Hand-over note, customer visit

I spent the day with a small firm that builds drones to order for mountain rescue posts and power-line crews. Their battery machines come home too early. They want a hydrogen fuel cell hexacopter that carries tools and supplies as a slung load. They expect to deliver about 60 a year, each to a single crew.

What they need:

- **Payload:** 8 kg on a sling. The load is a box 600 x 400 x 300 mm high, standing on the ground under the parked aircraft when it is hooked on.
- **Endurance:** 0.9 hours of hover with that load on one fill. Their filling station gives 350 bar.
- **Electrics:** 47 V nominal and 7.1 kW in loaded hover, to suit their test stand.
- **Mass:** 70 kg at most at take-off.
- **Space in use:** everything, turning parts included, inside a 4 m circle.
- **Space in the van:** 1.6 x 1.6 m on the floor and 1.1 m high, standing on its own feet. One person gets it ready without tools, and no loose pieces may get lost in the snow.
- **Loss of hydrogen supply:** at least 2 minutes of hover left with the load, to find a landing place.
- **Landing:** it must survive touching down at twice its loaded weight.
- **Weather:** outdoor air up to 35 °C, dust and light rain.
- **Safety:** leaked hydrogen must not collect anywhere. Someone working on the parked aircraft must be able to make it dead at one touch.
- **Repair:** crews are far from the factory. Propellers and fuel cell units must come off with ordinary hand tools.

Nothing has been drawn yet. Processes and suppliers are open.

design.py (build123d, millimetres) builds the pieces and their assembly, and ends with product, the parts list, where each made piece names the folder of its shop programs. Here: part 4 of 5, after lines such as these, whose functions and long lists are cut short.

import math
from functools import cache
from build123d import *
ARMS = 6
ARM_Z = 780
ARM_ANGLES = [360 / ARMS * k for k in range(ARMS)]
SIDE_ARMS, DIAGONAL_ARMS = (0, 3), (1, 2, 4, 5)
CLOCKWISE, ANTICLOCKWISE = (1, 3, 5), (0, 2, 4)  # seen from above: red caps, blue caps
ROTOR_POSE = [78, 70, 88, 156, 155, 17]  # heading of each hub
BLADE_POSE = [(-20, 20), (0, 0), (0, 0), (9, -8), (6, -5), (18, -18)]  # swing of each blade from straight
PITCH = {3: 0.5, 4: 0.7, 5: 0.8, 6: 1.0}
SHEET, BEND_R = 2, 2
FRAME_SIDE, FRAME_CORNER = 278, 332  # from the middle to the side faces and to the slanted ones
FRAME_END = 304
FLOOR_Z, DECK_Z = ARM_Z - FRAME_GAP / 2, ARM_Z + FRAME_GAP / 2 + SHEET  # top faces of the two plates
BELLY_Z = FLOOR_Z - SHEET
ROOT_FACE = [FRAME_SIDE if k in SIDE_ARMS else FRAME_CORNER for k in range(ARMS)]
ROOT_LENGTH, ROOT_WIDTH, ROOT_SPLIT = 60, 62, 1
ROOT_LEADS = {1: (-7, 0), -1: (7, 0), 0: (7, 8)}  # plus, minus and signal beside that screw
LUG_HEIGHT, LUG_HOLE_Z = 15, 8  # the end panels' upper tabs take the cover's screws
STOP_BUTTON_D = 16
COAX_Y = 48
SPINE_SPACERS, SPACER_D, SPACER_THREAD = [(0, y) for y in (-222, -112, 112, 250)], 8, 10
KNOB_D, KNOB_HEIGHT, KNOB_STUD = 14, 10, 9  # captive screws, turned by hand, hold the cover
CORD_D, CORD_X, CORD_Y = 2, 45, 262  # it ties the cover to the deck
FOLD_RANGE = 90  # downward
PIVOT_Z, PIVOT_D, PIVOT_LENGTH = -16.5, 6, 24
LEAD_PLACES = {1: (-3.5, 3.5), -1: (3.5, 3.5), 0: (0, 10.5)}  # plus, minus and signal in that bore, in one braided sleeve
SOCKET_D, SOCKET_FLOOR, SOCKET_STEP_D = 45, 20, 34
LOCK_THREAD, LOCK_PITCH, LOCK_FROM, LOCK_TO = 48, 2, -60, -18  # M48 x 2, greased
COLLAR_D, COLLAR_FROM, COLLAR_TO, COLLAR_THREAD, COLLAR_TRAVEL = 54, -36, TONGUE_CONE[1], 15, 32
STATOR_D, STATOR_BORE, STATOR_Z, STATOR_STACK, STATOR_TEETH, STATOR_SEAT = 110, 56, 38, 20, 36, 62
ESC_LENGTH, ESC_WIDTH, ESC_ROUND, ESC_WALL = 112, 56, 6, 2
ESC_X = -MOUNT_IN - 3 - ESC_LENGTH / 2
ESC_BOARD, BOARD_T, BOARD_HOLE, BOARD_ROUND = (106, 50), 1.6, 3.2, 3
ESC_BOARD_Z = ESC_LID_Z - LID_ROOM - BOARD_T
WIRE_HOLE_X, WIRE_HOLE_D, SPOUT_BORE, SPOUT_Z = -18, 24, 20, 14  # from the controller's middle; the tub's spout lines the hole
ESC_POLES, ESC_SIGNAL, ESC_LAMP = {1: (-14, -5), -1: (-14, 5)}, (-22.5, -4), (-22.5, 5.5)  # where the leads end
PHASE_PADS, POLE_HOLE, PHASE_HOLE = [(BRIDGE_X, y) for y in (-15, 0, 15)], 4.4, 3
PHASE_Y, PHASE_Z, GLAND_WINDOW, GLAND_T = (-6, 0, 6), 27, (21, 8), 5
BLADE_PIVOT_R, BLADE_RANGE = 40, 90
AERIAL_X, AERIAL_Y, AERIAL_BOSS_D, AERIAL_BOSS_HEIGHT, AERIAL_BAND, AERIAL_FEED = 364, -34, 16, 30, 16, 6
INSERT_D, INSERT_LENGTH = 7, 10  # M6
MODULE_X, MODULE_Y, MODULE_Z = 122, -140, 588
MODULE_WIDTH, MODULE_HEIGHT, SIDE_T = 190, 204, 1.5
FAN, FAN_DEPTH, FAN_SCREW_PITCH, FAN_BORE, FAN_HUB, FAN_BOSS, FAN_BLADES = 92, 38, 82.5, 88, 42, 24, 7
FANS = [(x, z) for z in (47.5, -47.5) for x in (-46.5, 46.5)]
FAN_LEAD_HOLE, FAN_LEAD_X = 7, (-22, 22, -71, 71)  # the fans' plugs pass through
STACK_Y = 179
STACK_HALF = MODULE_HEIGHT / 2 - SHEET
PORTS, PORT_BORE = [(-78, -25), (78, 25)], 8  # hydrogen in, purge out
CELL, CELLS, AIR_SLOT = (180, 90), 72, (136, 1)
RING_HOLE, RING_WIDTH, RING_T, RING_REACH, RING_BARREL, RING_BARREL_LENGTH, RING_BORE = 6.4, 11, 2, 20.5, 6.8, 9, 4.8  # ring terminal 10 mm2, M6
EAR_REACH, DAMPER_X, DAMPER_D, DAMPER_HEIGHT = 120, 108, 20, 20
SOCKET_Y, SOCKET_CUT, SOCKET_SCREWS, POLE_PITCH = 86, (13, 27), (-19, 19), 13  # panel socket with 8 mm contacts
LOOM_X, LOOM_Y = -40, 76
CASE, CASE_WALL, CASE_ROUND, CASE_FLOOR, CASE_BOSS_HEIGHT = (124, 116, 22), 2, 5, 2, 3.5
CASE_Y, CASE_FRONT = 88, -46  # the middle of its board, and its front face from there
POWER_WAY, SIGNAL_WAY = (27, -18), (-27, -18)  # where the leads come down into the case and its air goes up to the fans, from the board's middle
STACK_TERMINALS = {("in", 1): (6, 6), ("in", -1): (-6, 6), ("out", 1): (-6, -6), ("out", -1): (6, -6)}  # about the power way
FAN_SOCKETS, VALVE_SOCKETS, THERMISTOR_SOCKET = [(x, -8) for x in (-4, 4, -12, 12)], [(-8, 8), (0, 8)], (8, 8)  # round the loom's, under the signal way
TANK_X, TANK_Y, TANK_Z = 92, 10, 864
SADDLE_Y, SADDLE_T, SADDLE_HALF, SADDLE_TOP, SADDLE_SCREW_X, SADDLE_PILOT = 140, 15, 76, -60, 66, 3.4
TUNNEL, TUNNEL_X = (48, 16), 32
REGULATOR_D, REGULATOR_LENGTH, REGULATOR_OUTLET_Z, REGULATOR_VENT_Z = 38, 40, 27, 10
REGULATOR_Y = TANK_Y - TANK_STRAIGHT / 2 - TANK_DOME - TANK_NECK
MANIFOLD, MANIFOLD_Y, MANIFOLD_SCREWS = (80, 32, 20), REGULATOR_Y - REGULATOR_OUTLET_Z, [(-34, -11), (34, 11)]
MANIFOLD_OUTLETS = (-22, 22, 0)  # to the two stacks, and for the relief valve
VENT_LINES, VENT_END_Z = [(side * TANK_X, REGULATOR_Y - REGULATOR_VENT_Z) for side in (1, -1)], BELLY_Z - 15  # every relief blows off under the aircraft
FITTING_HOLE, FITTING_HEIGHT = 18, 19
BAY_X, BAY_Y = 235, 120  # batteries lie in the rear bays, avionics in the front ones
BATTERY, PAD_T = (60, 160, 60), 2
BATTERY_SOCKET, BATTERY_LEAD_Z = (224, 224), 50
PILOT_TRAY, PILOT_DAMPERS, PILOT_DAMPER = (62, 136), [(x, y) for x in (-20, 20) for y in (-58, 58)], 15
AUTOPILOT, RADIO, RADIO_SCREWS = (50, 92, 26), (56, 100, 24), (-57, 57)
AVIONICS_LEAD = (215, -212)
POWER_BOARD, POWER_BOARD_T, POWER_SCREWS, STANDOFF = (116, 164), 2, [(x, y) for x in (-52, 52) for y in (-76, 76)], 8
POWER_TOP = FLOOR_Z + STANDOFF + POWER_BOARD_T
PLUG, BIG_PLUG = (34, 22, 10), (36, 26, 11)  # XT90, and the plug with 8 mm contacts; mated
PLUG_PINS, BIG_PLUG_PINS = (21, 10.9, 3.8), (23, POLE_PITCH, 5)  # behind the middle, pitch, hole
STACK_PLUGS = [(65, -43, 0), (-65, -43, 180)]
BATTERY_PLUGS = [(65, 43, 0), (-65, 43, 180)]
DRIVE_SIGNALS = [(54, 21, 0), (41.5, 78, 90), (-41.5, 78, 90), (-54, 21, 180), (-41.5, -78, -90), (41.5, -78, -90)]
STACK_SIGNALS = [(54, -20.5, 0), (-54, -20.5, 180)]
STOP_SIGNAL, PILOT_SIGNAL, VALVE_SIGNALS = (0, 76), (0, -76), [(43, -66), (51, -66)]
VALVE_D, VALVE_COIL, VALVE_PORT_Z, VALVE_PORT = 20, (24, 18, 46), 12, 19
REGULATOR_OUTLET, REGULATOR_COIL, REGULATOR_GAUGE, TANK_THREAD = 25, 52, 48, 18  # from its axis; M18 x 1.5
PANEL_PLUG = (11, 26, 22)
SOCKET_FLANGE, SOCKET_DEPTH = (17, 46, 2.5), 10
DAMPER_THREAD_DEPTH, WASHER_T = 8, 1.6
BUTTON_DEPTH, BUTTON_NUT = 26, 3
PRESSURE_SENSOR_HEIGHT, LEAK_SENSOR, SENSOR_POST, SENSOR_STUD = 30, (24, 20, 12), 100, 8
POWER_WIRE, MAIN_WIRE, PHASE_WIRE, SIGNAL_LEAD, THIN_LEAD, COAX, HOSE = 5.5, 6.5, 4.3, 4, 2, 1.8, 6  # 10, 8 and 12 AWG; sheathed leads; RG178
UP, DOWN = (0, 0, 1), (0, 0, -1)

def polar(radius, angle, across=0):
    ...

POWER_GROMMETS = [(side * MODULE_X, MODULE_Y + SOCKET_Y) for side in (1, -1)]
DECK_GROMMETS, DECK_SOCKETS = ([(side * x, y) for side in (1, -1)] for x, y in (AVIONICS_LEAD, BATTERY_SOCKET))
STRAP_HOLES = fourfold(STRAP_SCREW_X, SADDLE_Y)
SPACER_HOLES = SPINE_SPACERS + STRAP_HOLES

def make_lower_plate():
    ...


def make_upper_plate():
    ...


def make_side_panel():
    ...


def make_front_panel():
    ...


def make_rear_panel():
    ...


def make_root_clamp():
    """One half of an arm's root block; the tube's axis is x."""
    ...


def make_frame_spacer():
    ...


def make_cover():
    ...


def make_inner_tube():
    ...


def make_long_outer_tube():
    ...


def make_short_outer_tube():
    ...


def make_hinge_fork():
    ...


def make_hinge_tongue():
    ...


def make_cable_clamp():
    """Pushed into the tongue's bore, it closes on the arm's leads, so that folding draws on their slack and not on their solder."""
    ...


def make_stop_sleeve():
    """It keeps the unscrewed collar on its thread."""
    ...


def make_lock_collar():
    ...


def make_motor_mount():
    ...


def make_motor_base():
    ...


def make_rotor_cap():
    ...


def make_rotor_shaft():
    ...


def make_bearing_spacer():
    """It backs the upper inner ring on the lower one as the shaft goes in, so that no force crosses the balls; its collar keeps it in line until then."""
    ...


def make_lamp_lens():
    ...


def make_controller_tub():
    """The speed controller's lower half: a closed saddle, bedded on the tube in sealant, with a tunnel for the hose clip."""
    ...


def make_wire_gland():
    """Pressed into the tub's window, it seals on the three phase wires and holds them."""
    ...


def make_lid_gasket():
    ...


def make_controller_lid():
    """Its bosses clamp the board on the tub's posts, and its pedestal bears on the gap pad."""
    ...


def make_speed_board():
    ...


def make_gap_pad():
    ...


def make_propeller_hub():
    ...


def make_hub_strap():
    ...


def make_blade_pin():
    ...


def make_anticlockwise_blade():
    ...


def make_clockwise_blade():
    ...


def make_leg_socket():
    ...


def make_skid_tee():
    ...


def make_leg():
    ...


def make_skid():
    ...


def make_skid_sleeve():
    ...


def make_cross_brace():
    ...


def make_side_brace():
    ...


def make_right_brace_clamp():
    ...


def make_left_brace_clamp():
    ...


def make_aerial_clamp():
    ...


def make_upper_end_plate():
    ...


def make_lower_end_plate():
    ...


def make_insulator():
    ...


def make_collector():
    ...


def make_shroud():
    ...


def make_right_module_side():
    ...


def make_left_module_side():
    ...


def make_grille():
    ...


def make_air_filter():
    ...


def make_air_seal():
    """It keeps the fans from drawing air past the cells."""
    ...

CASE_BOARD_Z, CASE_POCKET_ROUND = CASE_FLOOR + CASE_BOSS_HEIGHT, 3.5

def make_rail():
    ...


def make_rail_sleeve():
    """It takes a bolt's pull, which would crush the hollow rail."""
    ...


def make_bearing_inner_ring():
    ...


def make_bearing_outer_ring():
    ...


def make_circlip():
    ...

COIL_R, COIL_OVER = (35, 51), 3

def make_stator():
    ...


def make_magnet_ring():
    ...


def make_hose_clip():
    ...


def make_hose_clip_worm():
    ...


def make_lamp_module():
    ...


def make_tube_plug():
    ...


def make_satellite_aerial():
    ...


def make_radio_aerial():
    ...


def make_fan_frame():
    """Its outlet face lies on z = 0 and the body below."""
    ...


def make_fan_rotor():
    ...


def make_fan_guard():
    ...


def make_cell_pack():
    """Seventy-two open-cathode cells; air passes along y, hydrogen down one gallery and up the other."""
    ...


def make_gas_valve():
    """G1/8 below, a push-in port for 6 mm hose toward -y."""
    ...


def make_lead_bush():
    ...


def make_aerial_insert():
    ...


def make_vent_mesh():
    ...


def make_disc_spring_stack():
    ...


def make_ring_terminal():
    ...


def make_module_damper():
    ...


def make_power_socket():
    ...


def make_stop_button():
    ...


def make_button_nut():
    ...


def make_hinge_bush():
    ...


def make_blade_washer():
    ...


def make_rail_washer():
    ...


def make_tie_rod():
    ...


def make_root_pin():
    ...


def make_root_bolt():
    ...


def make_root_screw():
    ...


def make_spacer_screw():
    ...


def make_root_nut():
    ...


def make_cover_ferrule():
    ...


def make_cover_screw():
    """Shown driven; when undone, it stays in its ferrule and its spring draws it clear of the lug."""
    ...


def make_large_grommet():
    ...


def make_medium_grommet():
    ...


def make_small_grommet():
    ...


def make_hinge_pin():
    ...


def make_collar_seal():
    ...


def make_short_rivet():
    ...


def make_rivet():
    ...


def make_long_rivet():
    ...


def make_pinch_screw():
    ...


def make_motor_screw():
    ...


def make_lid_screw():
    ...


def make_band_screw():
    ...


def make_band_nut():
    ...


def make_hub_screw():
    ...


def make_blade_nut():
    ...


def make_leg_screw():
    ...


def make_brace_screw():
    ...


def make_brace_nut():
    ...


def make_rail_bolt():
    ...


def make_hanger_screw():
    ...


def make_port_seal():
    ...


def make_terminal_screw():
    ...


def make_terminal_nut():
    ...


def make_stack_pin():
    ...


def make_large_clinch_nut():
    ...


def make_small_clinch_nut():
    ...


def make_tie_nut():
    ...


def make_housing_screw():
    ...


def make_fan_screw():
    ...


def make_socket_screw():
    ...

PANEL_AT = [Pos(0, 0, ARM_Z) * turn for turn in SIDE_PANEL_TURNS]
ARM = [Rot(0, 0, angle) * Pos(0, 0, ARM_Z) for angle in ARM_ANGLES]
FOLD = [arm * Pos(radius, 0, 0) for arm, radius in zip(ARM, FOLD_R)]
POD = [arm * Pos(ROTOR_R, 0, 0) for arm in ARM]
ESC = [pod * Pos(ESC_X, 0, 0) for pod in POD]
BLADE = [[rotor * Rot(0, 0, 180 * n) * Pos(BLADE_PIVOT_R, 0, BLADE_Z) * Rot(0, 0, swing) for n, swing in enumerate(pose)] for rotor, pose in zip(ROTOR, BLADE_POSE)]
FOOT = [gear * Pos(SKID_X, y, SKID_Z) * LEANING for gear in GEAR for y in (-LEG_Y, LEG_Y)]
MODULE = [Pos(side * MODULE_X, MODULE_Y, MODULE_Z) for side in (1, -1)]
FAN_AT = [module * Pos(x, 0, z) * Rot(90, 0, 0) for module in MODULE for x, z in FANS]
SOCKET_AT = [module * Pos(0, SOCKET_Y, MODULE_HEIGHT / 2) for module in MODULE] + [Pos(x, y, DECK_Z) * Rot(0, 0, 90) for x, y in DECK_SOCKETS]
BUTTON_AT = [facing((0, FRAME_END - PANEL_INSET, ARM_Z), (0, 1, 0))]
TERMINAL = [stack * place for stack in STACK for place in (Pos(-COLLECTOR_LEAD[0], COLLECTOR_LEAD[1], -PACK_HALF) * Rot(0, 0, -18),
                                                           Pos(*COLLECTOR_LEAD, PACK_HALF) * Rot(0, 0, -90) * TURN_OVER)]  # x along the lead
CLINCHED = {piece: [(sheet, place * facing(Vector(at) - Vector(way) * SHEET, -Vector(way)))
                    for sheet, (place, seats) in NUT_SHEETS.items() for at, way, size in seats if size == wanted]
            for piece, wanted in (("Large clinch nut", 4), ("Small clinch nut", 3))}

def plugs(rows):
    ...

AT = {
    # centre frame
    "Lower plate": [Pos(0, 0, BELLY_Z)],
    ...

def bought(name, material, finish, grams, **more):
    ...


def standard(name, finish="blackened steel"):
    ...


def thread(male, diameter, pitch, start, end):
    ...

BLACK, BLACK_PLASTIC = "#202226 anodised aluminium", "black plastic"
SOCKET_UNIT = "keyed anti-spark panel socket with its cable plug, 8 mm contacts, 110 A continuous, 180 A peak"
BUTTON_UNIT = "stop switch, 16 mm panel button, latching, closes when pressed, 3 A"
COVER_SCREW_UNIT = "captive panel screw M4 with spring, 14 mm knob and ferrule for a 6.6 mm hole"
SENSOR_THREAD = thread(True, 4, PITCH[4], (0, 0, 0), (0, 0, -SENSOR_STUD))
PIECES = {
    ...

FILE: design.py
    "Sensor post": bought("male-female hexagon standoff M4 x 100 + 8, 7 across flats, aluminium", "aluminium", "aluminium", 11,
                          threads=[SENSOR_THREAD, thread(False, 4, PITCH[4], (0, 0, SENSOR_POST), (0, 0, SENSOR_POST - SPACER_THREAD))]),
    "Vent mesh": bought("self-adhesive water-repellent vent mesh 104 x 44", "polyester fabric", "black fabric", 0.5),
    "Cover ferrule": bought(COVER_SCREW_UNIT, "stainless steel", "stainless steel", 1.1),
    "Cover screw": bought(COVER_SCREW_UNIT, "aluminium, on a steel screw", BLACK, 5, threads=[thread(True, 4, PITCH[4], (0, 0, 0), (0, 0, -KNOB_STUD))]),
    "Module damper": bought("rubber buffer mount 20 x 20 M6, two tapped holes 8 deep", "rubber, bonded to steel", "black rubber", 17,
                            threads=[thread(False, 6, PITCH[6], (0, 0, 0), (0, 0, DAMPER_THREAD_DEPTH)),
                                     thread(False, 6, PITCH[6], (0, 0, DAMPER_HEIGHT), (0, 0, DAMPER_HEIGHT - DAMPER_THREAD_DEPTH))]),
    "Autopilot damper": bought("rubber buffer mount 15 x 15 M4, stud 6 mm and tapped hole", "rubber, bonded to steel", "black rubber", 7,
                               threads=[thread(True, 4, PITCH[4], (0, 0, 0), (0, 0, -6)), thread(False, 4, PITCH[4], (0, 0, PILOT_DAMPER), (0, 0, PILOT_DAMPER - 5))]),
    "Power socket": bought(SOCKET_UNIT, "PA6", "yellow plastic", 20),
    "Power plug": bought(SOCKET_UNIT, "PA6", BLACK_PLASTIC, 16),
    "Drive plug": bought("XT90 board socket with its cable plug, 45 A continuous, 90 A peak", "PA6", "yellow plastic", 18),
    "Supply plug": bought("keyed board socket with its cable plug, 8 mm contacts, 110 A continuous, 180 A peak", "PA6", BLACK_PLASTIC, 32),
    "Standoff": bought("brass board spacer M3 x 8, tapped through", "brass", "brass", 1,
                       threads=[thread(False, 3, PITCH[3], (0, 0, 0), (0, 0, STANDOFF))]),
    "Battery": bought("lithium polymer battery pack 12S, 44 V 5 Ah, 25 C, charges at 3 C, with protection board and thermistor", "lithium polymer", "#2c3e66 plastic", 1300),
    "Battery strap": bought("hook and loop battery strap 20 x 300", "fabric", "black fabric", 7, flexible=True),
    "Autopilot": bought("flight controller with three inertial units, barometer, compass, GNSS and control receivers, 5 V 2 W", "aluminium", "dark grey plastic", 110),
    "Radio": bought("telemetry radio with GNSS heading receiver, 12 V 5 W", "aluminium", "dark grey plastic", 140),
    "Stop button": bought(BUTTON_UNIT, "stainless steel", "red paint", 14, threads=[thread(True, STOP_BUTTON_D, 1, (0, 0, 0), (0, 0, -16))]),
    "Button nut": bought("panel nut M16 x 1", "brass", "nickel", 3, threads=[thread(False, STOP_BUTTON_D, 1, (0, 0, 0), (0, 0, BUTTON_NUT))]),
    "Large grommet": bought("rubber grommet for a 40 mm hole, 40 x 32, 2 mm panel", "rubber", "black rubber", 5, flexible=True),
    "Medium grommet": bought("rubber grommet for a 30 mm hole, 30 x 24, 2 mm panel", "rubber", "black rubber", 3, flexible=True),
    "Small grommet": bought("rubber grommet for a 12 mm hole, 12 x 8, 2 mm panel", "rubber", "black rubber", 1, flexible=True),
    "Lead bush": bought("slit rubber cable bush for a 7 mm hole, 2.4 bore", "rubber", "black rubber", 0.2),
    "Saddle liner": bought("self-adhesive EPDM sponge strip 15 x 3, 160 long", "foam", "black foam", 1),
    "Large clinch nut": standard("CLINCH M4", "zinc steel"),
    "Small clinch nut": standard("CLINCH M3", "zinc steel"),
    "Edge trim": bought("rubber U edge trim for a 2 mm panel, 40 long", "rubber EPDM", "black rubber", 3),
    "Short rivet": bought("blind rivet 4 x 8, dome, aluminium, grip 3 to 5", "aluminium AlMg3.5", BLACK, 0.7, set=True),
    "Rivet": bought("blind rivet 4 x 10, dome, aluminium, grip 5 to 6.5", "aluminium AlMg3.5", BLACK, 0.8, set=True),
    "Long rivet": bought("blind rivet 4 x 12, dome, aluminium, grip 6.5 to 8.5", "aluminium AlMg3.5", BLACK, 0.9, set=True),
    **{piece: standard(name) for piece, name in {
        "Root pin": "ISO2338 4x12", "Root screw": "ISO4762 M4x60", "Root bolt": "ISO4762 M5x70", "Root nut": "ISO10511 M5", "Spacer screw": "ISO7380 M4x10",
        "Pinch screw": "ISO4762 M5x20", "Motor screw": "ISO4762 M4x12", "Lid screw": "TAPPING 2.9x16", "Band screw": "ISO4762 M3x16",
        "Band nut": "ISO10511 M3", "Hub screw": "ISO4762 M4x30", "Blade nut": "ISO10511 M6", "Leg screw": "ISO4762 M4x10",
        "Brace screw": "ISO4762 M4x20", "Brace nut": "ISO10511 M4", "Rail washer": "ISO7089 M6", "Rail bolt": "ISO4762 M6x50",
        "Hanger screw": "ISO7380 M6x8", "Tie rod": "ROD M5x215", "Tie nut": "ISO10511 M5", "Terminal screw": "ISO7380 M6x12", "Terminal nut": "ISO10511 M6",
        "Housing screw": "ISO7380 M4x10", "Fan screw": "ISO7380 M4x45", "Socket screw": "ISO7380 M3x8", "Case screw": "ISO7380 M3x25", "Stack board screw": "ISO7380 M3x6",
        "Saddle screw": "TAPPING 4.2x13", "Manifold screw": "ISO4762 M4x25", "Deck screw": "ISO7380 M4x6", "Standoff screw": "ISO7380 M3x5"}.items()},
}


# ================================================================ names of copies
def one(piece, index=0):
    return f"{piece}-{index + 1}"


def share(piece, unit, units=ARMS):
    """Which copies of a piece belong to that arm, module or side."""
    each = len(AT[piece]) // units
    return range(unit * each, (unit + 1) * each)


def names(piece, indices=None):
    return [one(piece, k) for k in (range(len(AT[piece])) if indices is None else indices)]


def of_arm(k, *pieces):
    return [name for piece in pieces for name in names(piece, share(piece, k))]


def outer_tube(k):
    return one("Long outer tube", SIDE_ARMS.index(k)) if k in SIDE_ARMS else one("Short outer tube", DIAGONAL_ARMS.index(k))


def coloured(piece, k):
    return one(f"{'Red' if k in CLOCKWISE else 'Blue'} {piece}", k // 2)


def blade_copy(k, n):
    return one("Clockwise blade" if k in CLOCKWISE else "Anticlockwise blade", k // 2 * 2 + n)


def point(place, at=(0, 0, 0)):
    return [round(v, 3) for v in (place * Pos(*at)).position]


def heading(place, way):
    return [round(v, 6) + 0.0 for v in (place * Pos(*Vector(way).normalized())).position - place.position]


OUT, IN = (1, 0, 0), (-1, 0, 0)
EVERY_ARM = range(ARMS)
TONGUE_RIVETS = [(2 * k, 2 * k + 1) for k in EVERY_ARM]  # of the short ones; the rest are in the motor mounts
TANK_LINERS = ((0, 3), (1, 2))


# ================================================================ bodies, joints and joins
def bodies():
    found = {"frame": []}
    for k in EVERY_ARM:
        found[f"collar {k + 1}"] = [one("Lock collar", k)]
        found[f"arm {k + 1}"] = [outer_tube(k), *names("Short rivet", (*TONGUE_RIVETS[k], 2 * ARMS + k)), *of_arm(
            k, "Hinge tongue", "Hinge bush", "Collar seal", "Cable clamp", "Motor mount", "Pinch screw", "Lamp lens", "Lamp module", "Motor base", "Motor screw", "Stator",
            "Bearing outer ring", "Controller tub", "Wire gland", "Hose clip", "Hose clip worm", "Speed board", "Gap pad", "Lid gasket", "Controller lid", "Lid screw")]
        found[f"rotor {k + 1}"] = [coloured("rotor cap", k), coloured("propeller hub", k), *of_arm(
            k, "Rotor shaft", "Bearing inner ring", "Bearing spacer", "Circlip", "Magnet ring", "Hub strap", "Hub screw", "Blade pin", "Blade nut", "Blade washer")]
        for n in range(2):
            found[f"blade {k + 1}{'ab'[n]}"] = [blade_copy(k, n)]
    for k in range(len(FAN_AT)):
        found[f"fan {k + 1}"] = [one("Fan rotor", k)]
    return found


UNSCREWED = -360 * COLLAR_TRAVEL / LOCK_PITCH


def parked(k):
    """The turn that lays a propeller across its arm."""
    return (ARM_ANGLES[k] - ROTOR_POSE[k]) % 180 - 90


def joints():
    found = []
    for k in EVERY_ARM:
        a = k + 1
        found += [
            {"name": f"lock {a}", "type": "screw", "on": "frame", "moves": f"collar {a}", "at": point(FOLD[k]), "axis": heading(FOLD[k], OUT),
             "pitch": LOCK_PITCH, "range": [UNSCREWED, 0], "holds_by": [one("Collar seal", k), one("Lock collar", k)]},
            {"name": f"fold {a}", "type": "hinge", "on": "frame", "moves": f"arm {a}", "at": point(FOLD[k], (0, 0, PIVOT_Z)), "axis": heading(FOLD[k], (0, 1, 0)),
             # the collar holds it only when it is open; unlocked, a hand lowers it on to its stop, where it hangs
             "range": [0, FOLD_RANGE], "after": {f"lock {a}": UNSCREWED, f"rotor {a}": parked(k)}, "holds_by": [one("Lock collar", k), one("Hinge tongue", k)]},
            {"name": f"rotor {a}", "type": "hinge", "on": f"arm {a}", "moves": f"rotor {a}", "at": point(POD[k], (0, 0, STATOR_Z)), "axis": list(UP)}]
        found += [{"name": f"blade {a}{'ab'[n]}", "type": "hinge", "on": f"rotor {a}", "moves": f"blade {a}{'ab'[n]}", "at": point(BLADE[k][n]), "axis": list(UP),
                   "range": [-BLADE_RANGE - swing, BLADE_RANGE - swing], "holds_by": [one("Blade washer", 4 * k + 2 + n), blade_copy(k, n)]} for n, swing in enumerate(BLADE_POSE[k])]
    return found + [{"name": f"fan {k + 1}", "type": "hinge", "on": "frame", "moves": f"fan {k + 1}", "at": point(fan, (0, 0, -FAN_DEPTH / 2)), "axis": heading(fan, UP)}
                    for k, fan in enumerate(FAN_AT)]


def stops():
    found = []
    for k in EVERY_ARM:
        found += [{"joint": f"lock {k + 1}", "at": at, "between": [one("Lock collar", k), one(other, k)]} for at, other in ((0, "Hinge tongue"), (UNSCREWED, "Stop sleeve"))]
        found += [{"joint": f"fold {k + 1}", "at": at, "between": [one("Hinge tongue", k), one("Hinge fork", k)]} for at in (0, FOLD_RANGE)]
        found += [{"joint": f"blade {k + 1}{'ab'[n]}", "at": end - swing, "between": [blade_copy(k, n), coloured("propeller hub", k)]}
                  for n, swing in enumerate(BLADE_POSE[k]) for end in (-BLADE_RANGE, BLADE_RANGE)]
    return found


def joins():
    # All screws and rods in tapped holes and clinch nuts, but for the cover's hand-turned ones, are set with thread locker, and gas threads with sealant; neither is listed
    found = [[one(piece, k), sheet, "press"] for piece, nuts in CLINCHED.items() for k, (sheet, _) in enumerate(nuts)]
    for k in EVERY_ARM:
        inner, outer, cap = one("Inner tube", k), outer_tube(k), coloured("rotor cap", k)
        found += [[one("Root pin", k), one("Root clamp", 2 * k), "press"], [one("Hinge fork", k), inner, "glue"], [one("Hinge tongue", k), outer, "glue"],
                  [one("Hinge pin", k), one("Hinge fork", k), "press"], [one("Hinge bush", k), one("Hinge tongue", k), "press"],
                  [one("Cable clamp", k), one("Hinge tongue", k), "press"], [one("Lamp lens", k), outer, "glue"],
                  [one("Motor mount", k), outer, "clamp"], [one("Hose clip", k), outer, "clamp"], [one("Hose clip", k), one("Controller tub", k), "clamp"],
                  [one("Wire gland", k), one("Controller tub", k), "press"], *[[one(stuck, k), one("Controller lid", k), "glue"] for stuck in ("Lid gasket", "Gap pad")],
                  [one("Lamp module", k), one("Lamp lens", k), "glue"], [one("Stator", k), one("Motor base", k), "glue"],
                  [one("Magnet ring", k), cap, "glue"], [one("Rotor shaft", k), cap, "press"], [one("Circlip", k), one("Rotor shaft", k), "snap"]]
        # the outer rings are pressed to their shoulders and the inner ones only pushed on; retaining compound holds both when hot
        found += [[bearing, one("Motor base", k), "press"] for bearing in of_arm(k, "Bearing outer ring")]
        found += [[bearing, one("Rotor shaft", k), "press"] for bearing in of_arm(k, "Bearing inner ring")]
        found += [[pin, coloured("propeller hub", k), "press"] for pin in of_arm(k, "Blade pin")]
    for k in range(len(FOOT)):
        side, rear = divmod(k, 2)
        leg, skid, clamp = one("Leg", k), one("Skid", side), one("Left brace clamp" if rear else "Right brace clamp", side)
        found += [[one("Leg socket", k), leg, "glue"], [one("Skid tee", k), leg, "glue"], [one("Skid tee", k), skid, "glue"], [one("Skid sleeve", k), skid, "glue"],
                  [one("Tube plug", k), skid, "press"], [clamp, leg, "clamp"], [clamp, one("Side brace", side), "glue"], [clamp, one("Cross brace", rear ^ side), "glue"]]
    for k in range(2):
        found += [[one("Aerial clamp", k), one("Inner tube", SIDE_ARMS[k]), "clamp"]]
        found += [[one("Air seal", 2 * k + n), one(f"{hand} module side", k), "glue"] for n, hand in enumerate(("Right", "Left"))]
        # the straps are closed by their hooks and loops
        found += [[strap, held, "tie"] for strap in names("Battery strap", share("Battery strap", k, 2)) for held in (one("Battery", k), one("Upper plate"))]
        # the inserts are melted in
        found += [[held, one(holder, k), "press"] for piece, holder in (("Aerial insert", "Aerial clamp"), ("Lead bush", "Shroud")) for held in names(piece, share(piece, k, 2))]
        found += [[one("Battery pad", k), one("Upper plate"), "glue"], [one("Converter pad", k), one("Control case", k), "glue"]]
        # the fins' lower crests are bonded to the floor with heat-conducting epoxy
        found += [[one("Converter fins", k), one("Control case", k), "glue"], [one("Case filter", k), one("Control case", k), "press"]]
    found += [[trim, one("Upper plate"), "glue"] for trim in names("Edge trim")]
    found += [[liner, one("Hydrogen cylinder", k), "glue"] for k, liners in enumerate(TANK_LINERS) for liner in names("Saddle liner", liners)]
    found += [[plug, one("Power board"), "solder"] for plug in names("Drive plug") + names("Supply plug")]
    found += [[strap, cylinder, "tie"] for strap in names("Cylinder strap") for cylinder in names("Hydrogen cylinder")]
    found += [[stuck, one("Cover"), "glue"] for stuck in names("Vent mesh") + names("Cover ferrule")]
    # it sticks on double-sided foam tape, and peels off
    return found + [[one("Autopilot"), one("Autopilot tray"), "glue"]]


# ================================================================ order of assembly
def put(piece, indices=None, way=UP, travel=80, **more):
    """Steps that bring copies in along a way of their own, those with one way together."""
    ways = {}
    for k in range(len(AT[piece])) if indices is None else [indices] if isinstance(indices, int) else indices:
        ways.setdefault(tuple(heading(AT[piece][k], way)), []).append(one(piece, k))
    return [{"put": copies, "from": list(way), "travel": travel, **more} for way, copies in ways.items()]


def bring(copies, way, travel):
    return [{"put": copies, "from": list(way), "travel": travel}]


def first(copy):
    return [{"put": [copy]}]


def group(name, steps, way, travel):
    return [{"group": name, "steps": steps}, *bring([f"@{name}"], way, travel)]


def with_nuts(sheet):
    """A sheet with its clinch nuts, which are pressed in after anodising."""
    return first(sheet) + [step for piece, nuts in CLINCHED.items() for step in put(piece, [k for k, nut in enumerate(nuts) if nut[0] == sheet], travel=10)]


def socket_steps(k):
    return put("Power socket", k) + put("Socket screw", share("Socket screw", k, len(SOCKET_AT)))


def motor_steps(k):
    bell = first(coloured("rotor cap", k)) + put("Magnet ring", k, DOWN) + put("Rotor shaft", k)
    lower, upper = ([one("Bearing inner ring", n), one("Bearing outer ring", n)] for n in share("Bearing inner ring", k))
    steps = first(one("Motor base", k)) + bring(lower, DOWN, 30) + put("Bearing spacer", k, travel=30) + bring(upper, UP, 30)
    # the bell's shaft is pressed in against a tube anvil under the lower inner ring
    return steps + put("Stator", k) + group(f"bell {k + 1}", bell, UP, 80) + put("Circlip", k, DOWN, 20)


def arm_steps(k):
    out, mine = heading(ARM[k], OUT), lambda piece: share(piece, k)
    steps = first(one("Hinge fork", k))
    steps += group(f"tongue {k + 1}", first(one("Hinge tongue", k)) + put("Hinge bush", k) + put("Collar seal", k, DOWN, 40) + put("Cable clamp", k, DOWN, 30), out, 40)
    steps += put("Hinge pin", k) + put("Lock collar", k, IN, 120) + put("Stop sleeve", k, IN, 30) + put("Inner tube", k, IN) + bring([outer_tube(k)], out, 60)
    steps += put("Long rivet", (2 * k, 2 * k + 1), travel=20) + put("Short rivet", TONGUE_RIVETS[k], travel=20)
    if k in SIDE_ARMS:
        n = SIDE_ARMS.index(k)
        steps += bring([one("Aerial clamp", n)], heading(ARM[k], IN), 180) + put("Band screw", n) + put("Band nut", n)
        steps += put("Aerial insert", (2 * n, 2 * n + 1), travel=20) + put("Satellite aerial", n) + put("Radio aerial", n)
    # the clip's band is opened, threaded through the tub and wound into its own worm
    steps += put("Controller tub", k) + put("Wire gland", k, travel=10) + [{"put": [one("Hose clip", k)], "in_place": "threaded"}] + put("Hose clip worm", k, DOWN, 20)
    steps += put("Motor mount", k, OUT, 140) + put("Pinch screw", mine("Pinch screw")) + put("Short rivet", 2 * ARMS + k)
    steps += group(f"lamp {k + 1}", first(one("Lamp lens", k)) + put("Lamp module", k, DOWN), out, 30)
    steps += group(f"motor {k + 1}", motor_steps(k), UP, 30) + put("Motor screw", mine("Motor screw"))
    lid = first(one("Controller lid", k)) + put("Lid gasket", k, DOWN, 20) + put("Gap pad", k, DOWN, 20)
    steps += put("Speed board", k, DOWN) + group(f"lid {k + 1}", lid, UP, 60)
    return steps + put("Lid screw", mine("Lid screw"))


def propeller_steps(k):
    washers = share("Blade washer", k)
    steps = first(coloured("propeller hub", k)) + put("Blade pin", share("Blade pin", k), DOWN) + put("Blade washer", washers[:2])
    steps += bring([blade_copy(k, 0), blade_copy(k, 1)], UP, 60) + put("Blade washer", washers[2:])
    return steps + put("Hub strap", k) + put("Blade nut", share("Blade nut", k))


def side_frame_steps(side):
    legs, up_leg = share("Leg", side, 2), heading(FOOT[2 * side], UP)
    steps = first(one("Skid", side))
    for k, way in zip(legs, ((0, -1, 0), (0, 1, 0))):
        steps += put("Skid tee", k, way, 320) + bring([one("Skid sleeve", k)], heading(FOOT[k], way), 240)
    steps += put("Tube plug", legs) + put("Long rivet", [2 * ARMS + k for k in legs]) + put("Leg", legs, OUT)
    brace = first(one("Side brace", side)) + put("Right brace clamp", side, (0, -1, 0)) + put("Left brace clamp", side, (0, 1, 0))
    steps += group(f"side brace {side + 1}", brace, up_leg, 460) + put("Brace screw", (side, side + 2)) + put("Brace nut", (side, side + 2))
    return steps + put("Leg socket", legs) + put("Rivet", range(6 * side, 6 * side + 6), travel=20)


def module_steps(k):
    mine = lambda piece: share(piece, k, 2)
    steps = first(one("Lower end plate", k)) + put("Stack pin", mine("Stack pin")[:2], DOWN) + put("Tie rod", mine("Tie rod"), travel=20)
    for copy in (one("Insulator", 2 * k), one("Collector", 2 * k), one("Cell pack", k), one("Collector", 2 * k + 1), one("Insulator", 2 * k + 1)):
        steps += bring([copy], UP, 230)
    steps += put("Port seal", mine("Port seal")) + put("Stack pin", mine("Stack pin")[2:]) + put("Upper end plate", k)
    for piece in ("Disc spring stack", "Tie nut", "Gas valve", "Terminal screw", "Ring terminal", "Terminal nut"):
        steps += put(piece, mine(piece), travel=30)
    shroud = with_nuts(one("Shroud", k)) + put("Large grommet", 2 + k, travel=20) + put("Medium grommet", (2 * k, 2 * k + 1), travel=20)
    shroud += put("Lead bush", mine("Lead bush"), travel=10) + socket_steps(k)
    steps += group(f"shroud {k + 1}", shroud, (0, -1, 0), 120) + put("Air filter", k, DOWN) + put("Grille", k, DOWN)
    for n, (hand, way) in enumerate((("Right", OUT), ("Left", IN))):
        steps += group(f"{hand.lower()} side {k + 1}", first(one(f"{hand} module side", k)) + put("Air seal", 2 * k + n, travel=10), way, 80)
    steps += put("Housing screw", mine("Housing screw"))
    control = first(one("Control case", k)) + put("Converter fins", k) + put("Converter pad", k) + put("Stack board", k) + put("Stack board screw", mine("Stack board screw"))
    steps += group(f"stack controller {k + 1}", control, DOWN, 30) + put("Case screw", mine("Case screw")) + put("Case filter", k, travel=20)
    for n in mine("Fan frame"):
        steps += bring([one("Fan frame", n), one("Fan rotor", n)], (0, -1, 0), 50)
    return steps + put("Fan guard", mine("Fan guard")) + put("Fan screw", mine("Fan screw")) + put("Power plug", k)


def order():
    steps = group("right gear", side_frame_steps(0), UP, 50) + put("Cross brace", way=IN) + group("left gear", side_frame_steps(1), IN, 80)
    steps += put("Rivet", range(12, len(AT["Rivet"])), travel=20)
    spacers = len(SPACER_HOLES)
    floor = with_nuts(one("Lower plate")) + put("Large grommet", range(2), travel=20) + put("Small grommet", range(6, len(AT["Small grommet"])), travel=20)
    floor += put("Frame spacer", way=IN) + put("Spacer screw", range(spacers), travel=20)
    floor += put("Saddle", way=(0, 1, 0)) + put("Saddle screw") + put("Standoff") + put("Standoff screw", range(4))
    for k in range(2):
        floor += group(f"rail {k + 1}", first(one("Rail", k)) + put("Rail sleeve", share("Rail sleeve", k, 2), IN), DOWN, 80)
    floor += put("Module damper", way=DOWN) + put("Rail washer") + put("Rail bolt")
    floor += group("power board", first(one("Power board")) + put("Drive plug") + put("Supply plug"), UP, 80) + put("Standoff screw", range(4, 8))
    steps += group("floor", floor, UP, 60) + put("Leg screw")
    for k in EVERY_ARM:  # each arm's pod rests on a trestle until the deck is bolted on
        steps += group(f"root {k + 1}", first(one("Root clamp", 2 * k)) + put("Root pin", k, DOWN), UP, 80)
        steps += group(f"arm {k + 1}", arm_steps(k), UP, 200) + put("Root clamp", 2 * k + 1) + put("Root screw", k)
    for k in range(len(PANEL_AT)):
        steps += group(f"side panel {k + 1}", first(one("Side panel", k)) + put("Small grommet", k, travel=20), UP, 80)
    steps += group("front panel", with_nuts(one("Front panel")), UP, 80)
    steps += group("rear panel", with_nuts(one("Rear panel")) + put("Stop button") + put("Button nut"), UP, 80)
    deck = with_nuts(one("Upper plate")) + socket_steps(2) + socket_steps(3) + put("Small grommet", (4, 5), travel=20) + put("Medium grommet", (4, 5), travel=20)
    steps += group("deck", deck + put("Edge trim", way=(0, -1, 0), travel=20), UP, 40) + put("Root bolt", travel=90) + put("Root nut", travel=20)
    steps += put("Spacer screw", range(spacers, len(AT["Spacer screw"]) - len(STRAP_HOLES)), travel=20) + put("Sensor post", travel=20) + put("Leak sensor", travel=20)
    for k in range(2):
        steps += group(f"module {k + 1}", module_steps(k), DOWN, 70)
    steps += put("Hanger screw", travel=20)
    steps += group("manifold", first(one("Manifold")) + put("Hose fitting") + put("Relief valve") + put("Pressure sensor"), UP, 50) + put("Manifold screw")
    for k in range(2):
        steps += group(f"cylinder {k + 1}", first(one("Hydrogen cylinder", k)) + put("Regulator", k) + put("Saddle liner", TANK_LINERS[k], (0, -1, 0), 40), UP, 200)
    steps += put("Cylinder strap", travel=160) + put("Spacer screw", range(len(AT["Spacer screw"]))[-len(STRAP_HOLES):], travel=20)
    steps += put("Battery pad") + put("Radio") + put("Autopilot damper") + put("Autopilot tray") + put("Deck screw", travel=20)
    steps += put("Autopilot") + put("Battery") + [{"put": names("Battery strap"), "in_place": "threaded"}] + put("Power plug", (2, 3), travel=20)
    for k in EVERY_ARM:
        steps += group(f"propeller {k + 1}", propeller_steps(k), UP, 60) + put("Hub screw", share("Hub screw", k))
    return steps + group("cover", first(one("Cover")) + put("Vent mesh", way=DOWN, travel=20) + put("Cover ferrule", travel=20), UP, 170) + put("Cover screw")


# ================================================================ cables and hoses
POLES = ((1, "red rubber"), (-1, "black rubber"))
COIL_RADIUS, COIL_PITCH, COIL_TURNS = 11, 100, 2  # the slack that a folding arm draws out
MAIN_Z = POWER_TOP + BIG_PLUG[2] / 2


def run(body, place, corners, diameter):
    """Points and directions along straight lengths, with a bend of three and a half diameters at each corner."""
    corners = [Vector(*corner) for corner in corners]
    ways = [(b - a).normalized() for a, b in zip(corners, corners[1:])]
    spots = [(corners[0], ways[0])]
    for k, corner in enumerate(corners[1:-1]):
        back = 3.5 * diameter * math.tan(math.radians(ways[k].get_angle(ways[k + 1])) / 2)
        spots += [(corner - ways[k] * back, ways[k]), (corner + ways[k + 1] * back, ways[k + 1])]
    spots.append((corners[-1], ways[-1]))
    spots = [spot for spot, after in zip(spots, spots[1:]) if (after[0] - spot[0]).dot(spot[1]) > 1] + spots[-1:]
    return [[body, point(place, at), heading(place, way)] for at, way in spots]


def cable(diameter, corners, finish="black rubber", place=Location(), body="frame"):
    return {"d": diameter, "finish": finish, "through": run(body, place, corners, diameter)}


def arm_lead(k, diameter, finish, start, clock, pole, pad):
    """From the power board, coiled in the inner tube, through the fold's bore and up to the speed controller."""
    mouth, root, bore = ROOT_FACE[k] - ROOT_LENGTH, ROOT_LEADS[pole], LEAD_PLACES[pole]
    inboard = ARM[k].inverse()
    if k in DIAGONAL_ARMS:  # under a saddle
        sx, sy = (math.copysign(1, v) for v in polar(1, ARM_ANGLES[k]))
        x = TANK_X - TUNNEL_X + 0.85 * (abs(start[0]) - 30)
        corners = [start, (start[0], sy * (SADDLE_Y - 22), start[2]), (sx * x, sy * (SADDLE_Y - 3), FLOOR_Z + 9), (sx * (x + 44), sy * (SADDLE_Y + 50), FLOOR_Z + 11)]
    else:
        corners = [start, (math.copysign(TANK_X + 50, start[0]), start[1], start[2])]
    corners = [point(inboard, corner) for corner in corners] + [(mouth - 15, *root), (mouth + ROOT_LENGTH / 2 + 5, *root)]
    through = run("frame", ARM[k], corners, diameter)
    for n in range(4 * COIL_TURNS + 1):
        angle = clock + 90 * n
        through.append(["frame", point(ARM[k], (mouth + 70 + n * COIL_PITCH / 4, *polar(COIL_RADIUS, angle))),
                        heading(ARM[k], (COIL_PITCH / math.tau, *polar(COIL_RADIUS, angle + 90)))])
    through += [[body, point(FOLD[k], (x, *bore)), heading(FOLD[k], OUT)] for body, x in (("frame", -2 * SOCKET_FLOOR), (f"arm {k + 1}", 2 * SOCKET_FLOOR))]
    low = bore[1] - 10
    through += run(f"arm {k + 1}", ESC[k], [(-ESC_LENGTH, pad[1], low), (*pad, low), (*pad, ESC_BOARD_Z)], diameter)
    return {"d": diameter, "finish": finish, "through": through}


def arm_cables(k):
    plug, signal, arm = AT["Drive plug"][k], plugs(DRIVE_SIGNALS)[k], f"arm {k + 1}"
    found = [arm_lead(k, POWER_WIRE, finish, point(plug, (PLUG[0] / 2, -pole * PLUG_PINS[1] / 2, PLUG[2] / 2)), 270 - 60 * pole, pole, ESC_POLES[pole])
             for pole, finish in POLES]
    found.append(arm_lead(k, SIGNAL_LEAD, "grey rubber", point(signal, (4, 0, 3)), 90, 0, ESC_SIGNAL))
    coil = -ESC_X - sum(COIL_R) / 2
    found += [cable(PHASE_WIRE, [(*pad, ESC_BOARD_Z), (pad[0] + 8, pad[1], PHASE_Z), (46, y, PHASE_Z), (coil - 5, y, PHASE_Z), (coil, y, STATOR_Z - COIL_OVER)], place=ESC[k], body=arm)
              for pad, y in zip(PHASE_PADS, PHASE_Y)]
    lamp = (AT["Lamp module"][k].position - ESC[k].position).length
    return found + [cable(THIN_LEAD, [(*ESC_LAMP, ESC_BOARD_Z), (*ESC_LAMP, 16), (WIRE_HOLE_X - 3, 0, 8), (WIRE_HOLE_X - 3, 0, -4), (lamp - 30, 0, 0), (lamp, 0, 0)], "white rubber", ESC[k], arm)]

def module_cables(k):
    side, module, top = (1, -1)[k], MODULE[k], MODULE_HEIGHT / 2
    board, way_x, way_y = -top - CASE[2] + CASE_BOARD_Z + BOARD_T, SIGNAL_WAY[0], CASE_Y + SIGNAL_WAY[1]
    drop = lambda x, y: [(way_x + 0.6 * x, way_y + 0.6 * y, z) for z in (-60, -top - 2)] + [(way_x + x, way_y + y, board)]
    terminal = lambda name, pole, z: (POWER_WAY[0] + STACK_TERMINALS[name, pole][0], CASE_Y + POWER_WAY[1] + STACK_TERMINALS[name, pole][1], z)
    found = []
    for pole, finish in POLES:  # collector to converter, converter to socket, plug to power board
        x, y, z = ring = point(module.inverse() * TERMINAL[2 * k + (pole > 0)], (RING_REACH, 0, RING_BARREL / 2))
        turn = [(x, y - 24, z), (x, y - 24, 0), terminal("in", pole, -60)] if pole > 0 else [terminal("in", pole, z)]
        found.append(cable(MAIN_WIRE, [ring, *turn, terminal("in", pole, board)], finish, module))
        y = SOCKET_Y + pole * POLE_PITCH / 2
        found.append(cable(MAIN_WIRE, [terminal("out", pole, board), terminal("out", pole, -50), (0, y, 40), (0, y, top - SOCKET_DEPTH)], finish, module))
        x, y, plug_y = side * MODULE_X, MODULE_Y + y, STACK_PLUGS[k][1] - side * pole * POLE_PITCH / 2
        plug_x = STACK_PLUGS[k][0] + side * BIG_PLUG[0] / 2
        found.append(cable(MAIN_WIRE, [(x, y, MODULE_Z + top + SOCKET_FLANGE[2] + PANEL_PLUG[2]), (x, y, MAIN_Z - 1.5 + 3 * pole), (plug_x + side * 9, plug_y, MAIN_Z),
                                       (plug_x, plug_y, MAIN_Z)], finish))
    for n, (x, z) in enumerate(FANS):
        hole = min(FAN_LEAD_X, key=lambda at: abs(at - math.copysign(22 if z > 0 else 71, x)))
        found.append(cable(THIN_LEAD, [(hole, 8, math.copysign(9, z)), (hole, 24, 0), (hole, 56, 0), *drop(*FAN_SOCKETS[n])], place=module))
    for (x, y), shift, socket in zip(PORTS, (-1.4, 1.4), VALVE_SOCKETS):
        coil, z = x - math.copysign(VALVE_COIL[0] / 2, x), STACK_HALF + 32
        found.append(cable(THIN_LEAD, [(coil, STACK_Y + y, z), (LOOM_X + shift, STACK_Y + y, z), (LOOM_X + shift, LOOM_Y + 2, z), (LOOM_X + shift, LOOM_Y + 2, 20),
                                       *drop(*socket)], place=module))
    found.append(cable(THIN_LEAD, [(-20, STACK_Y - CELL[1] / 2, 0), (-20, CASE_Y, 0), *drop(*THERMISTOR_SOCKET)], "white rubber", module))  # thermistor
    (x, y), (socket_x, socket_y, _) = POWER_GROMMETS[k], STACK_SIGNALS[k]
    loom = [point(module, corner) for corner in (*drop(0, 0)[::-1], (LOOM_X, LOOM_Y - 1.5, 10), (LOOM_X, LOOM_Y - 1.5, top + 10))]
    found.append(cable(SIGNAL_LEAD, [*loom, (x - 9, y, BELLY_Z - 15), (x - 9, y, FLOOR_Z + 8), (x - 9, socket_y, FLOOR_Z + 8), (socket_x + side * 4, socket_y, POWER_TOP + 3)], "grey rubber"))
    # gas: regulator to manifold, manifold to inlet valve, purge valve into the air that leaves the fans, and the thermal relief's steel pipe
    port_z, (inlet, purge) = DECK_Z + MANIFOLD[2] / 2, [point(AT["Gas valve"][2 * k + n], (0, -VALVE_PORT, VALVE_PORT_Z)) for n in range(2)]
    outlet, regulator_z = side * MANIFOLD_OUTLETS[1], TANK_Z - REGULATOR_OUTLET
    return found + [
        cable(HOSE, [(side * TANK_X, MANIFOLD_Y, regulator_z), (side * TANK_X, MANIFOLD_Y, port_z), (side * (MANIFOLD[0] / 2 + FITTING_HEIGHT), MANIFOLD_Y, port_z)]),
        cable(HOSE, [(outlet, MANIFOLD_Y, DECK_Z - FITTING_HEIGHT), (outlet, MANIFOLD_Y, inlet[2]), (inlet[0], MODULE_Y - 30, inlet[2]), inlet]),
        cable(HOSE, [purge, (purge[0], MODULE_Y - 4, purge[2]), (purge[0], MODULE_Y - 14, purge[2] - 20)]),
        cable(HOSE, [(*VENT_LINES[k], regulator_z), (*VENT_LINES[k], VENT_END_Z)], "stainless steel")]


def front_lead(place, at, way, n):
    """From a sensor or a coil down to the run behind the manifold, as the nth lead from the deck."""
    start, out = point(place, at), point(place, Vector(at) + Vector(way) * 9)
    y, z = REGULATOR_Y - 2, DECK_Z + 6 + 2.5 * n
    return [start, out, *[(out[0] + 20, y, out[2])] * (way == UP), (out[0] + 20 * (way == UP), y, z), (AVIONICS_LEAD[0] - 20, y, z)]


def deck_cables():
    found, pilot_z = [], DECK_Z + PILOT_DAMPER + SHEET + 8
    for k, side in enumerate((1, -1)):
        lead_z, (socket_x, socket_y) = DECK_Z + BATTERY_LEAD_Z, DECK_SOCKETS[k]
        for pole, finish in POLES:
            x, y = socket_x + pole * POLE_PITCH / 2, BATTERY_PLUGS[k][1] - side * pole * POLE_PITCH / 2
            found.append(cable(MAIN_WIRE, [(x, BAY_Y + BATTERY[1] / 2, lead_z), (x, socket_y, lead_z), (x, socket_y, DECK_Z + SOCKET_FLANGE[2] + PANEL_PLUG[2])], finish))
            found.append(cable(MAIN_WIRE, [(x, socket_y, DECK_Z - SOCKET_DEPTH), (x, socket_y, MAIN_Z), (x - side * 28, y, MAIN_Z),
                                           (BATTERY_PLUGS[k][0] + side * BIG_PLUG[0] / 2, y, MAIN_Z)], finish))
        x, y = side * AVIONICS_LEAD[0], AVIONICS_LEAD[1] + 6
        end = (side * (BAY_X - 12), -BAY_Y - (AUTOPILOT[1], RADIO[1])[k] / 2, (pilot_z, DECK_Z + 18)[k])
        for up in (1, -1):  # to the satellite aerial and the radio one
            z, stud = ARM_Z + up, ARM_Z + up * (AERIAL_BOSS_HEIGHT / 2 - INSERT_LENGTH)
            found.append(cable(COAX, [(side * AERIAL_X, AERIAL_Y, stud), (side * AERIAL_X, AERIAL_Y - 4, z), (side * AERIAL_X, -COAX_Y - 12, z), (side * (FRAME_SIDE + 25), -COAX_Y, z),
                                      (side * BAY_X, -COAX_Y, z), (x + up, y, z), (x + up, y, end[2] + up), (*end[:2], end[2] + up)]))
    front, (x, y), middle = -BAY_Y - AUTOPILOT[1] / 2, AVIONICS_LEAD, REGULATOR_LENGTH / 2
    sensors = [(AT["Leak sensor"][0], (LEAK_SENSOR[0] / 2, 0, LEAK_SENSOR[2] / 2), OUT), (AT["Pressure sensor"][0], (0, 0, PRESSURE_SENSOR_HEIGHT), UP)]
    sensors += [(regulator, (-REGULATOR_GAUGE, 0, middle), IN) for regulator in AT["Regulator"]]
    for n, sensor in enumerate(sensors):
        socket = BAY_X + 4 + 3 * n
        found.append(cable(THIN_LEAD, [*front_lead(*sensor, n + 2), (socket, y - 4, pilot_z), (socket, front, pilot_z)], "white rubber"))
    lane = -SADDLE_Y - 35  # under the cylinders' domes
    for n, (regulator, socket) in enumerate(zip(AT["Regulator"], VALVE_SIGNALS)):
        down, between = (x - 4 + 3 * n, y - 6), 8 + 3 * n
        found.append(cable(THIN_LEAD, [*front_lead(regulator, (REGULATOR_COIL, 0, middle), OUT, n), (*down, DECK_Z + 10), (*down, MAIN_Z - 2), (x - 45, lane - 5, MAIN_Z - 2 + 2 * n),
                                       (between, lane - 5, MAIN_Z - 2 + 2 * n), (between, -SADDLE_Y + 30, ARM_Z - 2), (*socket, ARM_Z - 2), (*socket, POWER_TOP + 4)], "blue rubber"))
    return found + [
        cable(SIGNAL_LEAD, [(BAY_X, front, pilot_z), (BAY_X, y, pilot_z), (x, y, pilot_z - 6), (x, y, MAIN_Z + 2), (x - 45, lane, MAIN_Z + 2), (-9, lane, MAIN_Z + 2),
                            (-9, -SADDLE_Y + 36, ARM_Z), (*PILOT_SIGNAL, ARM_Z + 2), (*PILOT_SIGNAL, POWER_TOP + 4)], "grey rubber"),
        cable(3, [(-BAY_X - 15, -BAY_Y - RADIO[1] / 2, DECK_Z + 8), (-BAY_X - 15, y + 8, DECK_Z + 8), (15 - x, y - 17, DECK_Z + 6), (x - 15, y - 17, DECK_Z + 6),
                  (BAY_X + 19, y + 2, pilot_z), (BAY_X + 19, front, pilot_z)], "grey rubber"),
        cable(3, [point(BUTTON_AT[0], (0, 0, -BUTTON_DEPTH)), (0, SPINE_SPACERS[-1][1] + 18, ARM_Z), (10, SPINE_SPACERS[-1][1] + 6, ARM_Z), (10, SADDLE_Y - 36, ARM_Z),
                  (*STOP_SIGNAL, ARM_Z), (*STOP_SIGNAL, POWER_TOP + 4)], "yellow rubber"),
        cable(HOSE, [(0, MANIFOLD_Y, DECK_Z - FITTING_HEIGHT), (0, MANIFOLD_Y, VENT_END_Z)]),  # from the relief valve
        # the cover's cord, knotted outside the cover and under the deck, with its slack between them
        cable(CORD_D, [*[(x, y, DECK_Z + LUG_HOLE_Z) for x, y in ((CORD_X, FRAME_END + 1), (CORD_X, CORD_Y + 22), (-60, CORD_Y + 22), (-60, CORD_Y), (CORD_X, CORD_Y))],
                       (CORD_X, CORD_Y, DECK_Z - SHEET - 2)], "black fabric")]


def cables():
    return [c for k in EVERY_ARM for c in arm_cables(k)] + module_cables(0) + module_cables(1) + deck_cables()


def show():
    every = lambda joint, value: {joint.format(k + 1): value(k) for k in EVERY_ARM}
    spin = lambda turns: {**every("rotor {}", lambda k: parked(k) + turns * (-360 if k in CLOCKWISE else 360)), **{f"fan {k + 1}": 720 * turns for k in range(len(FAN_AT))}}
    straight = {f"blade {k + 1}{'ab'[n]}": -BLADE_POSE[k][n] for k in EVERY_ARM for n in range(2)}
    # a blade is stowed toward the body
    stowed = {f"blade {k + 1}{'ab'[n]}": (BLADE_RANGE - 5) * math.copysign(1, polar(1, ROTOR_POSE[k] + parked(k) + 180 * n - ARM_ANGLES[k])[1]) - BLADE_POSE[k][n]
              for k in EVERY_ARM for n in range(2)}
    return [{"move": {**every("rotor {}", parked), **straight}, "seconds": 0.4},
            {"move": spin(6), "seconds": 3, "steady": True},
            {"move": {**stowed, **every("lock {}", lambda k: UNSCREWED)}, "seconds": 0.8},
            {"move": every("fold {}", lambda k: FOLD_RANGE), "seconds": 1},
            {"move": every("fold {}", lambda k: 0), "seconds": 1},
            {"move": {**straight, **every("lock {}", lambda k: 0)}, "seconds": 0.8}]


if __name__ == "__main__":
    assembly = Compound(children=[
        *[place * make_lower_plate() for place in AT["Lower plate"]],  # Lower plate
        *[place * make_upper_plate() for place in AT["Upper plate"]],  # Upper plate
        *[place * make_side_panel() for place in AT["Side panel"]],  # Side panel
        *[place * make_front_panel() for place in AT["Front panel"]],  # Front panel
        *[place * make_rear_panel() for place in AT["Rear panel"]],  # Rear panel
        *[place * make_large_clinch_nut() for place in AT["Large clinch nut"]],  # Large clinch nut
        *[place * make_small_clinch_nut() for place in AT["Small clinch nut"]],  # Small clinch nut
        *[place * make_root_clamp() for place in AT["Root clamp"]],  # Root clamp
        *[place * make_root_pin() for place in AT["Root pin"]],  # Root pin
        *[place * make_root_screw() for place in AT["Root screw"]],  # Root screw
        *[place * make_root_bolt() for place in AT["Root bolt"]],  # Root bolt
        *[place * make_root_nut() for place in AT["Root nut"]],  # Root nut
        *[place * make_frame_spacer() for place in AT["Frame spacer"]],  # Frame spacer
        *[place * make_spacer_screw() for place in AT["Spacer screw"]],  # Spacer screw
        *[place * make_cover() for place in AT["Cover"]],  # Cover
        *[place * make_vent_mesh() for place in AT["Vent mesh"]],  # Vent mesh
        *[place * make_cover_ferrule() for place in AT["Cover ferrule"]],  # Cover ferrule
        *[place * make_cover_screw() for place in AT["Cover screw"]],  # Cover screw
        *[place * make_stop_button() for place in AT["Stop button"]],  # Stop button
        *[place * make_button_nut() for place in AT["Button nut"]],  # Button nut
        *[place * make_large_grommet() for place in AT["Large grommet"]],  # Large grommet
        *[place * make_medium_grommet() for place in AT["Medium grommet"]],  # Medium grommet
        *[place * make_small_grommet() for place in AT["Small grommet"]],  # Small grommet
        *[place * make_inner_tube() for place in AT["Inner tube"]],  # Inner tube
        *[place * make_hinge_fork() for place in AT["Hinge fork"]],  # Hinge fork
        *[place * make_hinge_tongue() for place in AT["Hinge tongue"]],  # Hinge tongue
        *[place * make_lock_collar() for place in AT["Lock collar"]],  # Lock collar
        *[place * make_hinge_pin() for place in AT["Hinge pin"]],  # Hinge pin
        *[place * make_hinge_bush() for place in AT["Hinge bush"]],  # Hinge bush
        *[place * make_collar_seal() for place in AT["Collar seal"]],  # Collar seal
        *[place * make_cable_clamp() for place in AT["Cable clamp"]],  # Cable clamp
        *[place * make_stop_sleeve() for place in AT["Stop sleeve"]],  # Stop sleeve
        *[place * make_long_rivet() for place in AT["Long rivet"]],  # Long rivet
        *[place * make_short_rivet() for place in AT["Short rivet"]],  # Short rivet
        *[place * make_long_outer_tube() for place in AT["Long outer tube"]],  # Long outer tube
        *[place * make_short_outer_tube() for place in AT["Short outer tube"]],  # Short outer tube
        *[place * make_motor_mount() for place in AT["Motor mount"]],  # Motor mount
        *[place * make_pinch_screw() for place in AT["Pinch screw"]],  # Pinch screw
        *[place * make_lamp_lens() for place in AT["Lamp lens"]],  # Lamp lens
        *[place * make_lamp_module() for place in AT["Lamp module"]],  # Lamp module
        *[place * make_motor_base() for place in AT["Motor base"]],  # Motor base
        *[place * make_motor_screw() for place in AT["Motor screw"]],  # Motor screw
        *[place * make_stator() for place in AT["Stator"]],  # Stator
        *[place * make_bearing_outer_ring() for place in AT["Bearing outer ring"]],  # Bearing outer ring
        *[place * make_bearing_inner_ring() for place in AT["Bearing inner ring"]],  # Bearing inner ring
        *[place * make_bearing_spacer() for place in AT["Bearing spacer"]],  # Bearing spacer
        *[place * make_rotor_shaft() for place in AT["Rotor shaft"]],  # Rotor shaft
        *[place * make_circlip() for place in AT["Circlip"]],  # Circlip
        *[place * make_magnet_ring() for place in AT["Magnet ring"]],  # Magnet ring
        *[place * make_rotor_cap() for place in AT["Blue rotor cap"]],  # Blue rotor cap
        *[place * make_rotor_cap() for place in AT["Red rotor cap"]],  # Red rotor cap
        *[place * make_controller_tub() for place in AT["Controller tub"]],  # Controller tub
        *[place * make_speed_board() for place in AT["Speed board"]],  # Speed board
        *[place * make_gap_pad() for place in AT["Gap pad"]],  # Gap pad
        *[place * make_wire_gland() for place in AT["Wire gland"]],  # Wire gland
        *[place * make_lid_gasket() for place in AT["Lid gasket"]],  # Lid gasket
        *[place * make_controller_lid() for place in AT["Controller lid"]],  # Controller lid
        *[place * make_lid_screw() for place in AT["Lid screw"]],  # Lid screw
        *[place * make_hose_clip() for place in AT["Hose clip"]],  # Hose clip
        *[place * make_hose_clip_worm() for place in AT["Hose clip worm"]],  # Hose clip worm
        *[place * make_propeller_hub() for place in AT["Blue propeller hub"]],  # Blue propeller hub
        *[place * make_propeller_hub() for place in AT["Red propeller hub"]],  # Red propeller hub
        *[place * make_hub_strap() for place in AT["Hub strap"]],  # Hub strap
        *[place * make_hub_screw() for place in AT["Hub screw"]],  # Hub screw
        *[place * make_blade_pin() for place in AT["Blade pin"]],  # Blade pin
        *[place * make_blade_nut() for place in AT["Blade nut"]],  # Blade nut
        *[place * make_blade_washer() for place in AT["Blade washer"]],  # Blade washer
        *[place * make_anticlockwise_blade() for place in AT["Anticlockwise blade"]],  # Anticlockwise blade
        *[place * make_clockwise_blade() for place in AT["Clockwise blade"]],  # Clockwise blade
        *[place * make_leg_socket() for place in AT["Leg socket"]],  # Leg socket
        *[place * make_leg_screw() for place in AT["Leg screw"]],  # Leg screw
        *[place * make_leg() for place in AT["Leg"]],  # Leg
        *[place * make_skid_tee() for place in AT["Skid tee"]],  # Skid tee
        *[place * make_skid() for place in AT["Skid"]],  # Skid
        *[place * make_skid_sleeve() for place in AT["Skid sleeve"]],  # Skid sleeve
        *[place * make_tube_plug() for place in AT["Tube plug"]],  # Tube plug
        *[place * make_right_brace_clamp() for place in AT["Right brace clamp"]],  # Right brace clamp
        *[place * make_left_brace_clamp() for place in AT["Left brace clamp"]],  # Left brace clamp
        *[place * make_brace_screw() for place in AT["Brace screw"]],  # Brace screw
        *[place * make_brace_nut() for place in AT["Brace nut"]],  # Brace nut
        *[place * make_side_brace() for place in AT["Side brace"]],  # Side brace
        *[place * make_cross_brace() for place in AT["Cross brace"]],  # Cross brace
        *[place * make_rivet() for place in AT["Rivet"]],  # Rivet
        *[place * make_aerial_clamp() for place in AT["Aerial clamp"]],  # Aerial clamp
        *[place * make_band_screw() for place in AT["Band screw"]],  # Band screw
        *[place * make_band_nut() for place in AT["Band nut"]],  # Band nut
        *[place * make_aerial_insert() for place in AT["Aerial insert"]],  # Aerial insert
        *[place * make_satellite_aerial() for place in AT["Satellite aerial"]],  # Satellite aerial
        *[place * make_radio_aerial() for place in AT["Radio aerial"]],  # Radio aerial
        *[place * make_rail() for place in AT["Rail"]],  # Rail
        *[place * make_rail_sleeve() for place in AT["Rail sleeve"]],  # Rail sleeve
        *[place * make_rail_washer() for place in AT["Rail washer"]],  # Rail washer
        *[place * make_rail_bolt() for place in AT["Rail bolt"]],  # Rail bolt
        *[place * make_module_damper() for place in AT["Module damper"]],  # Module damper
        *[place * make_hanger_screw() for place in AT["Hanger screw"]],  # Hanger screw
        *[place * make_lower_end_plate() for place in AT["Lower end plate"]],  # Lower end plate
        *[place * make_upper_end_plate() for place in AT["Upper end plate"]],  # Upper end plate
        *[place * make_insulator() for place in AT["Insulator"]],  # Insulator
        *[place * make_collector() for place in AT["Collector"]],  # Collector
        *[place * make_cell_pack() for place in AT["Cell pack"]],  # Cell pack
        *[place * make_stack_pin() for place in AT["Stack pin"]],  # Stack pin
        *[place * make_port_seal() for place in AT["Port seal"]],  # Port seal
        *[place * make_tie_rod() for place in AT["Tie rod"]],  # Tie rod
        *[place * make_disc_spring_stack() for place in AT["Disc spring stack"]],  # Disc spring stack
        *[place * make_tie_nut() for place in AT["Tie nut"]],  # Tie nut
        *[place * make_ring_terminal() for place in AT["Ring terminal"]],  # Ring terminal
        *[place * make_terminal_screw() for place in AT["Terminal screw"]],  # Terminal screw
        *[place * make_terminal_nut() for place in AT["Terminal nut"]],  # Terminal nut
        *[place * make_gas_valve() for place in AT["Gas valve"]],  # Gas valve
        *[place * make_shroud() for place in AT["Shroud"]],  # Shroud
        *[place * make_lead_bush() for place in AT["Lead bush"]],  # Lead bush
        *[place * make_grille() for place in AT["Grille"]],  # Grille
        *[place * make_air_filter() for place in AT["Air filter"]],  # Air filter
        *[place * make_right_module_side() for place in AT["Right module side"]],  # Right module side
        *[place * make_left_module_side() for place in AT["Left module side"]],  # Left module side
        *[place * make_air_seal() for place in AT["Air seal"]],  # Air seal
        *[place * make_housing_screw() for place in AT["Housing screw"]],  # Housing screw
        *[place * make_fan_frame() for place in AT["Fan frame"]],  # Fan frame
        *[place * make_fan_rotor() for place in AT["Fan rotor"]],  # Fan rotor
        *[place * make_fan_guard() for place in AT["Fan guard"]],  # Fan guard
        *[place * make_fan_screw() for place in AT["Fan screw"]],  # Fan screw
        *[place * make_power_socket() for place in AT["Power socket"]],  # Power socket
        *[place * make_socket_screw() for place in AT["Socket screw"]],  # Socket screw
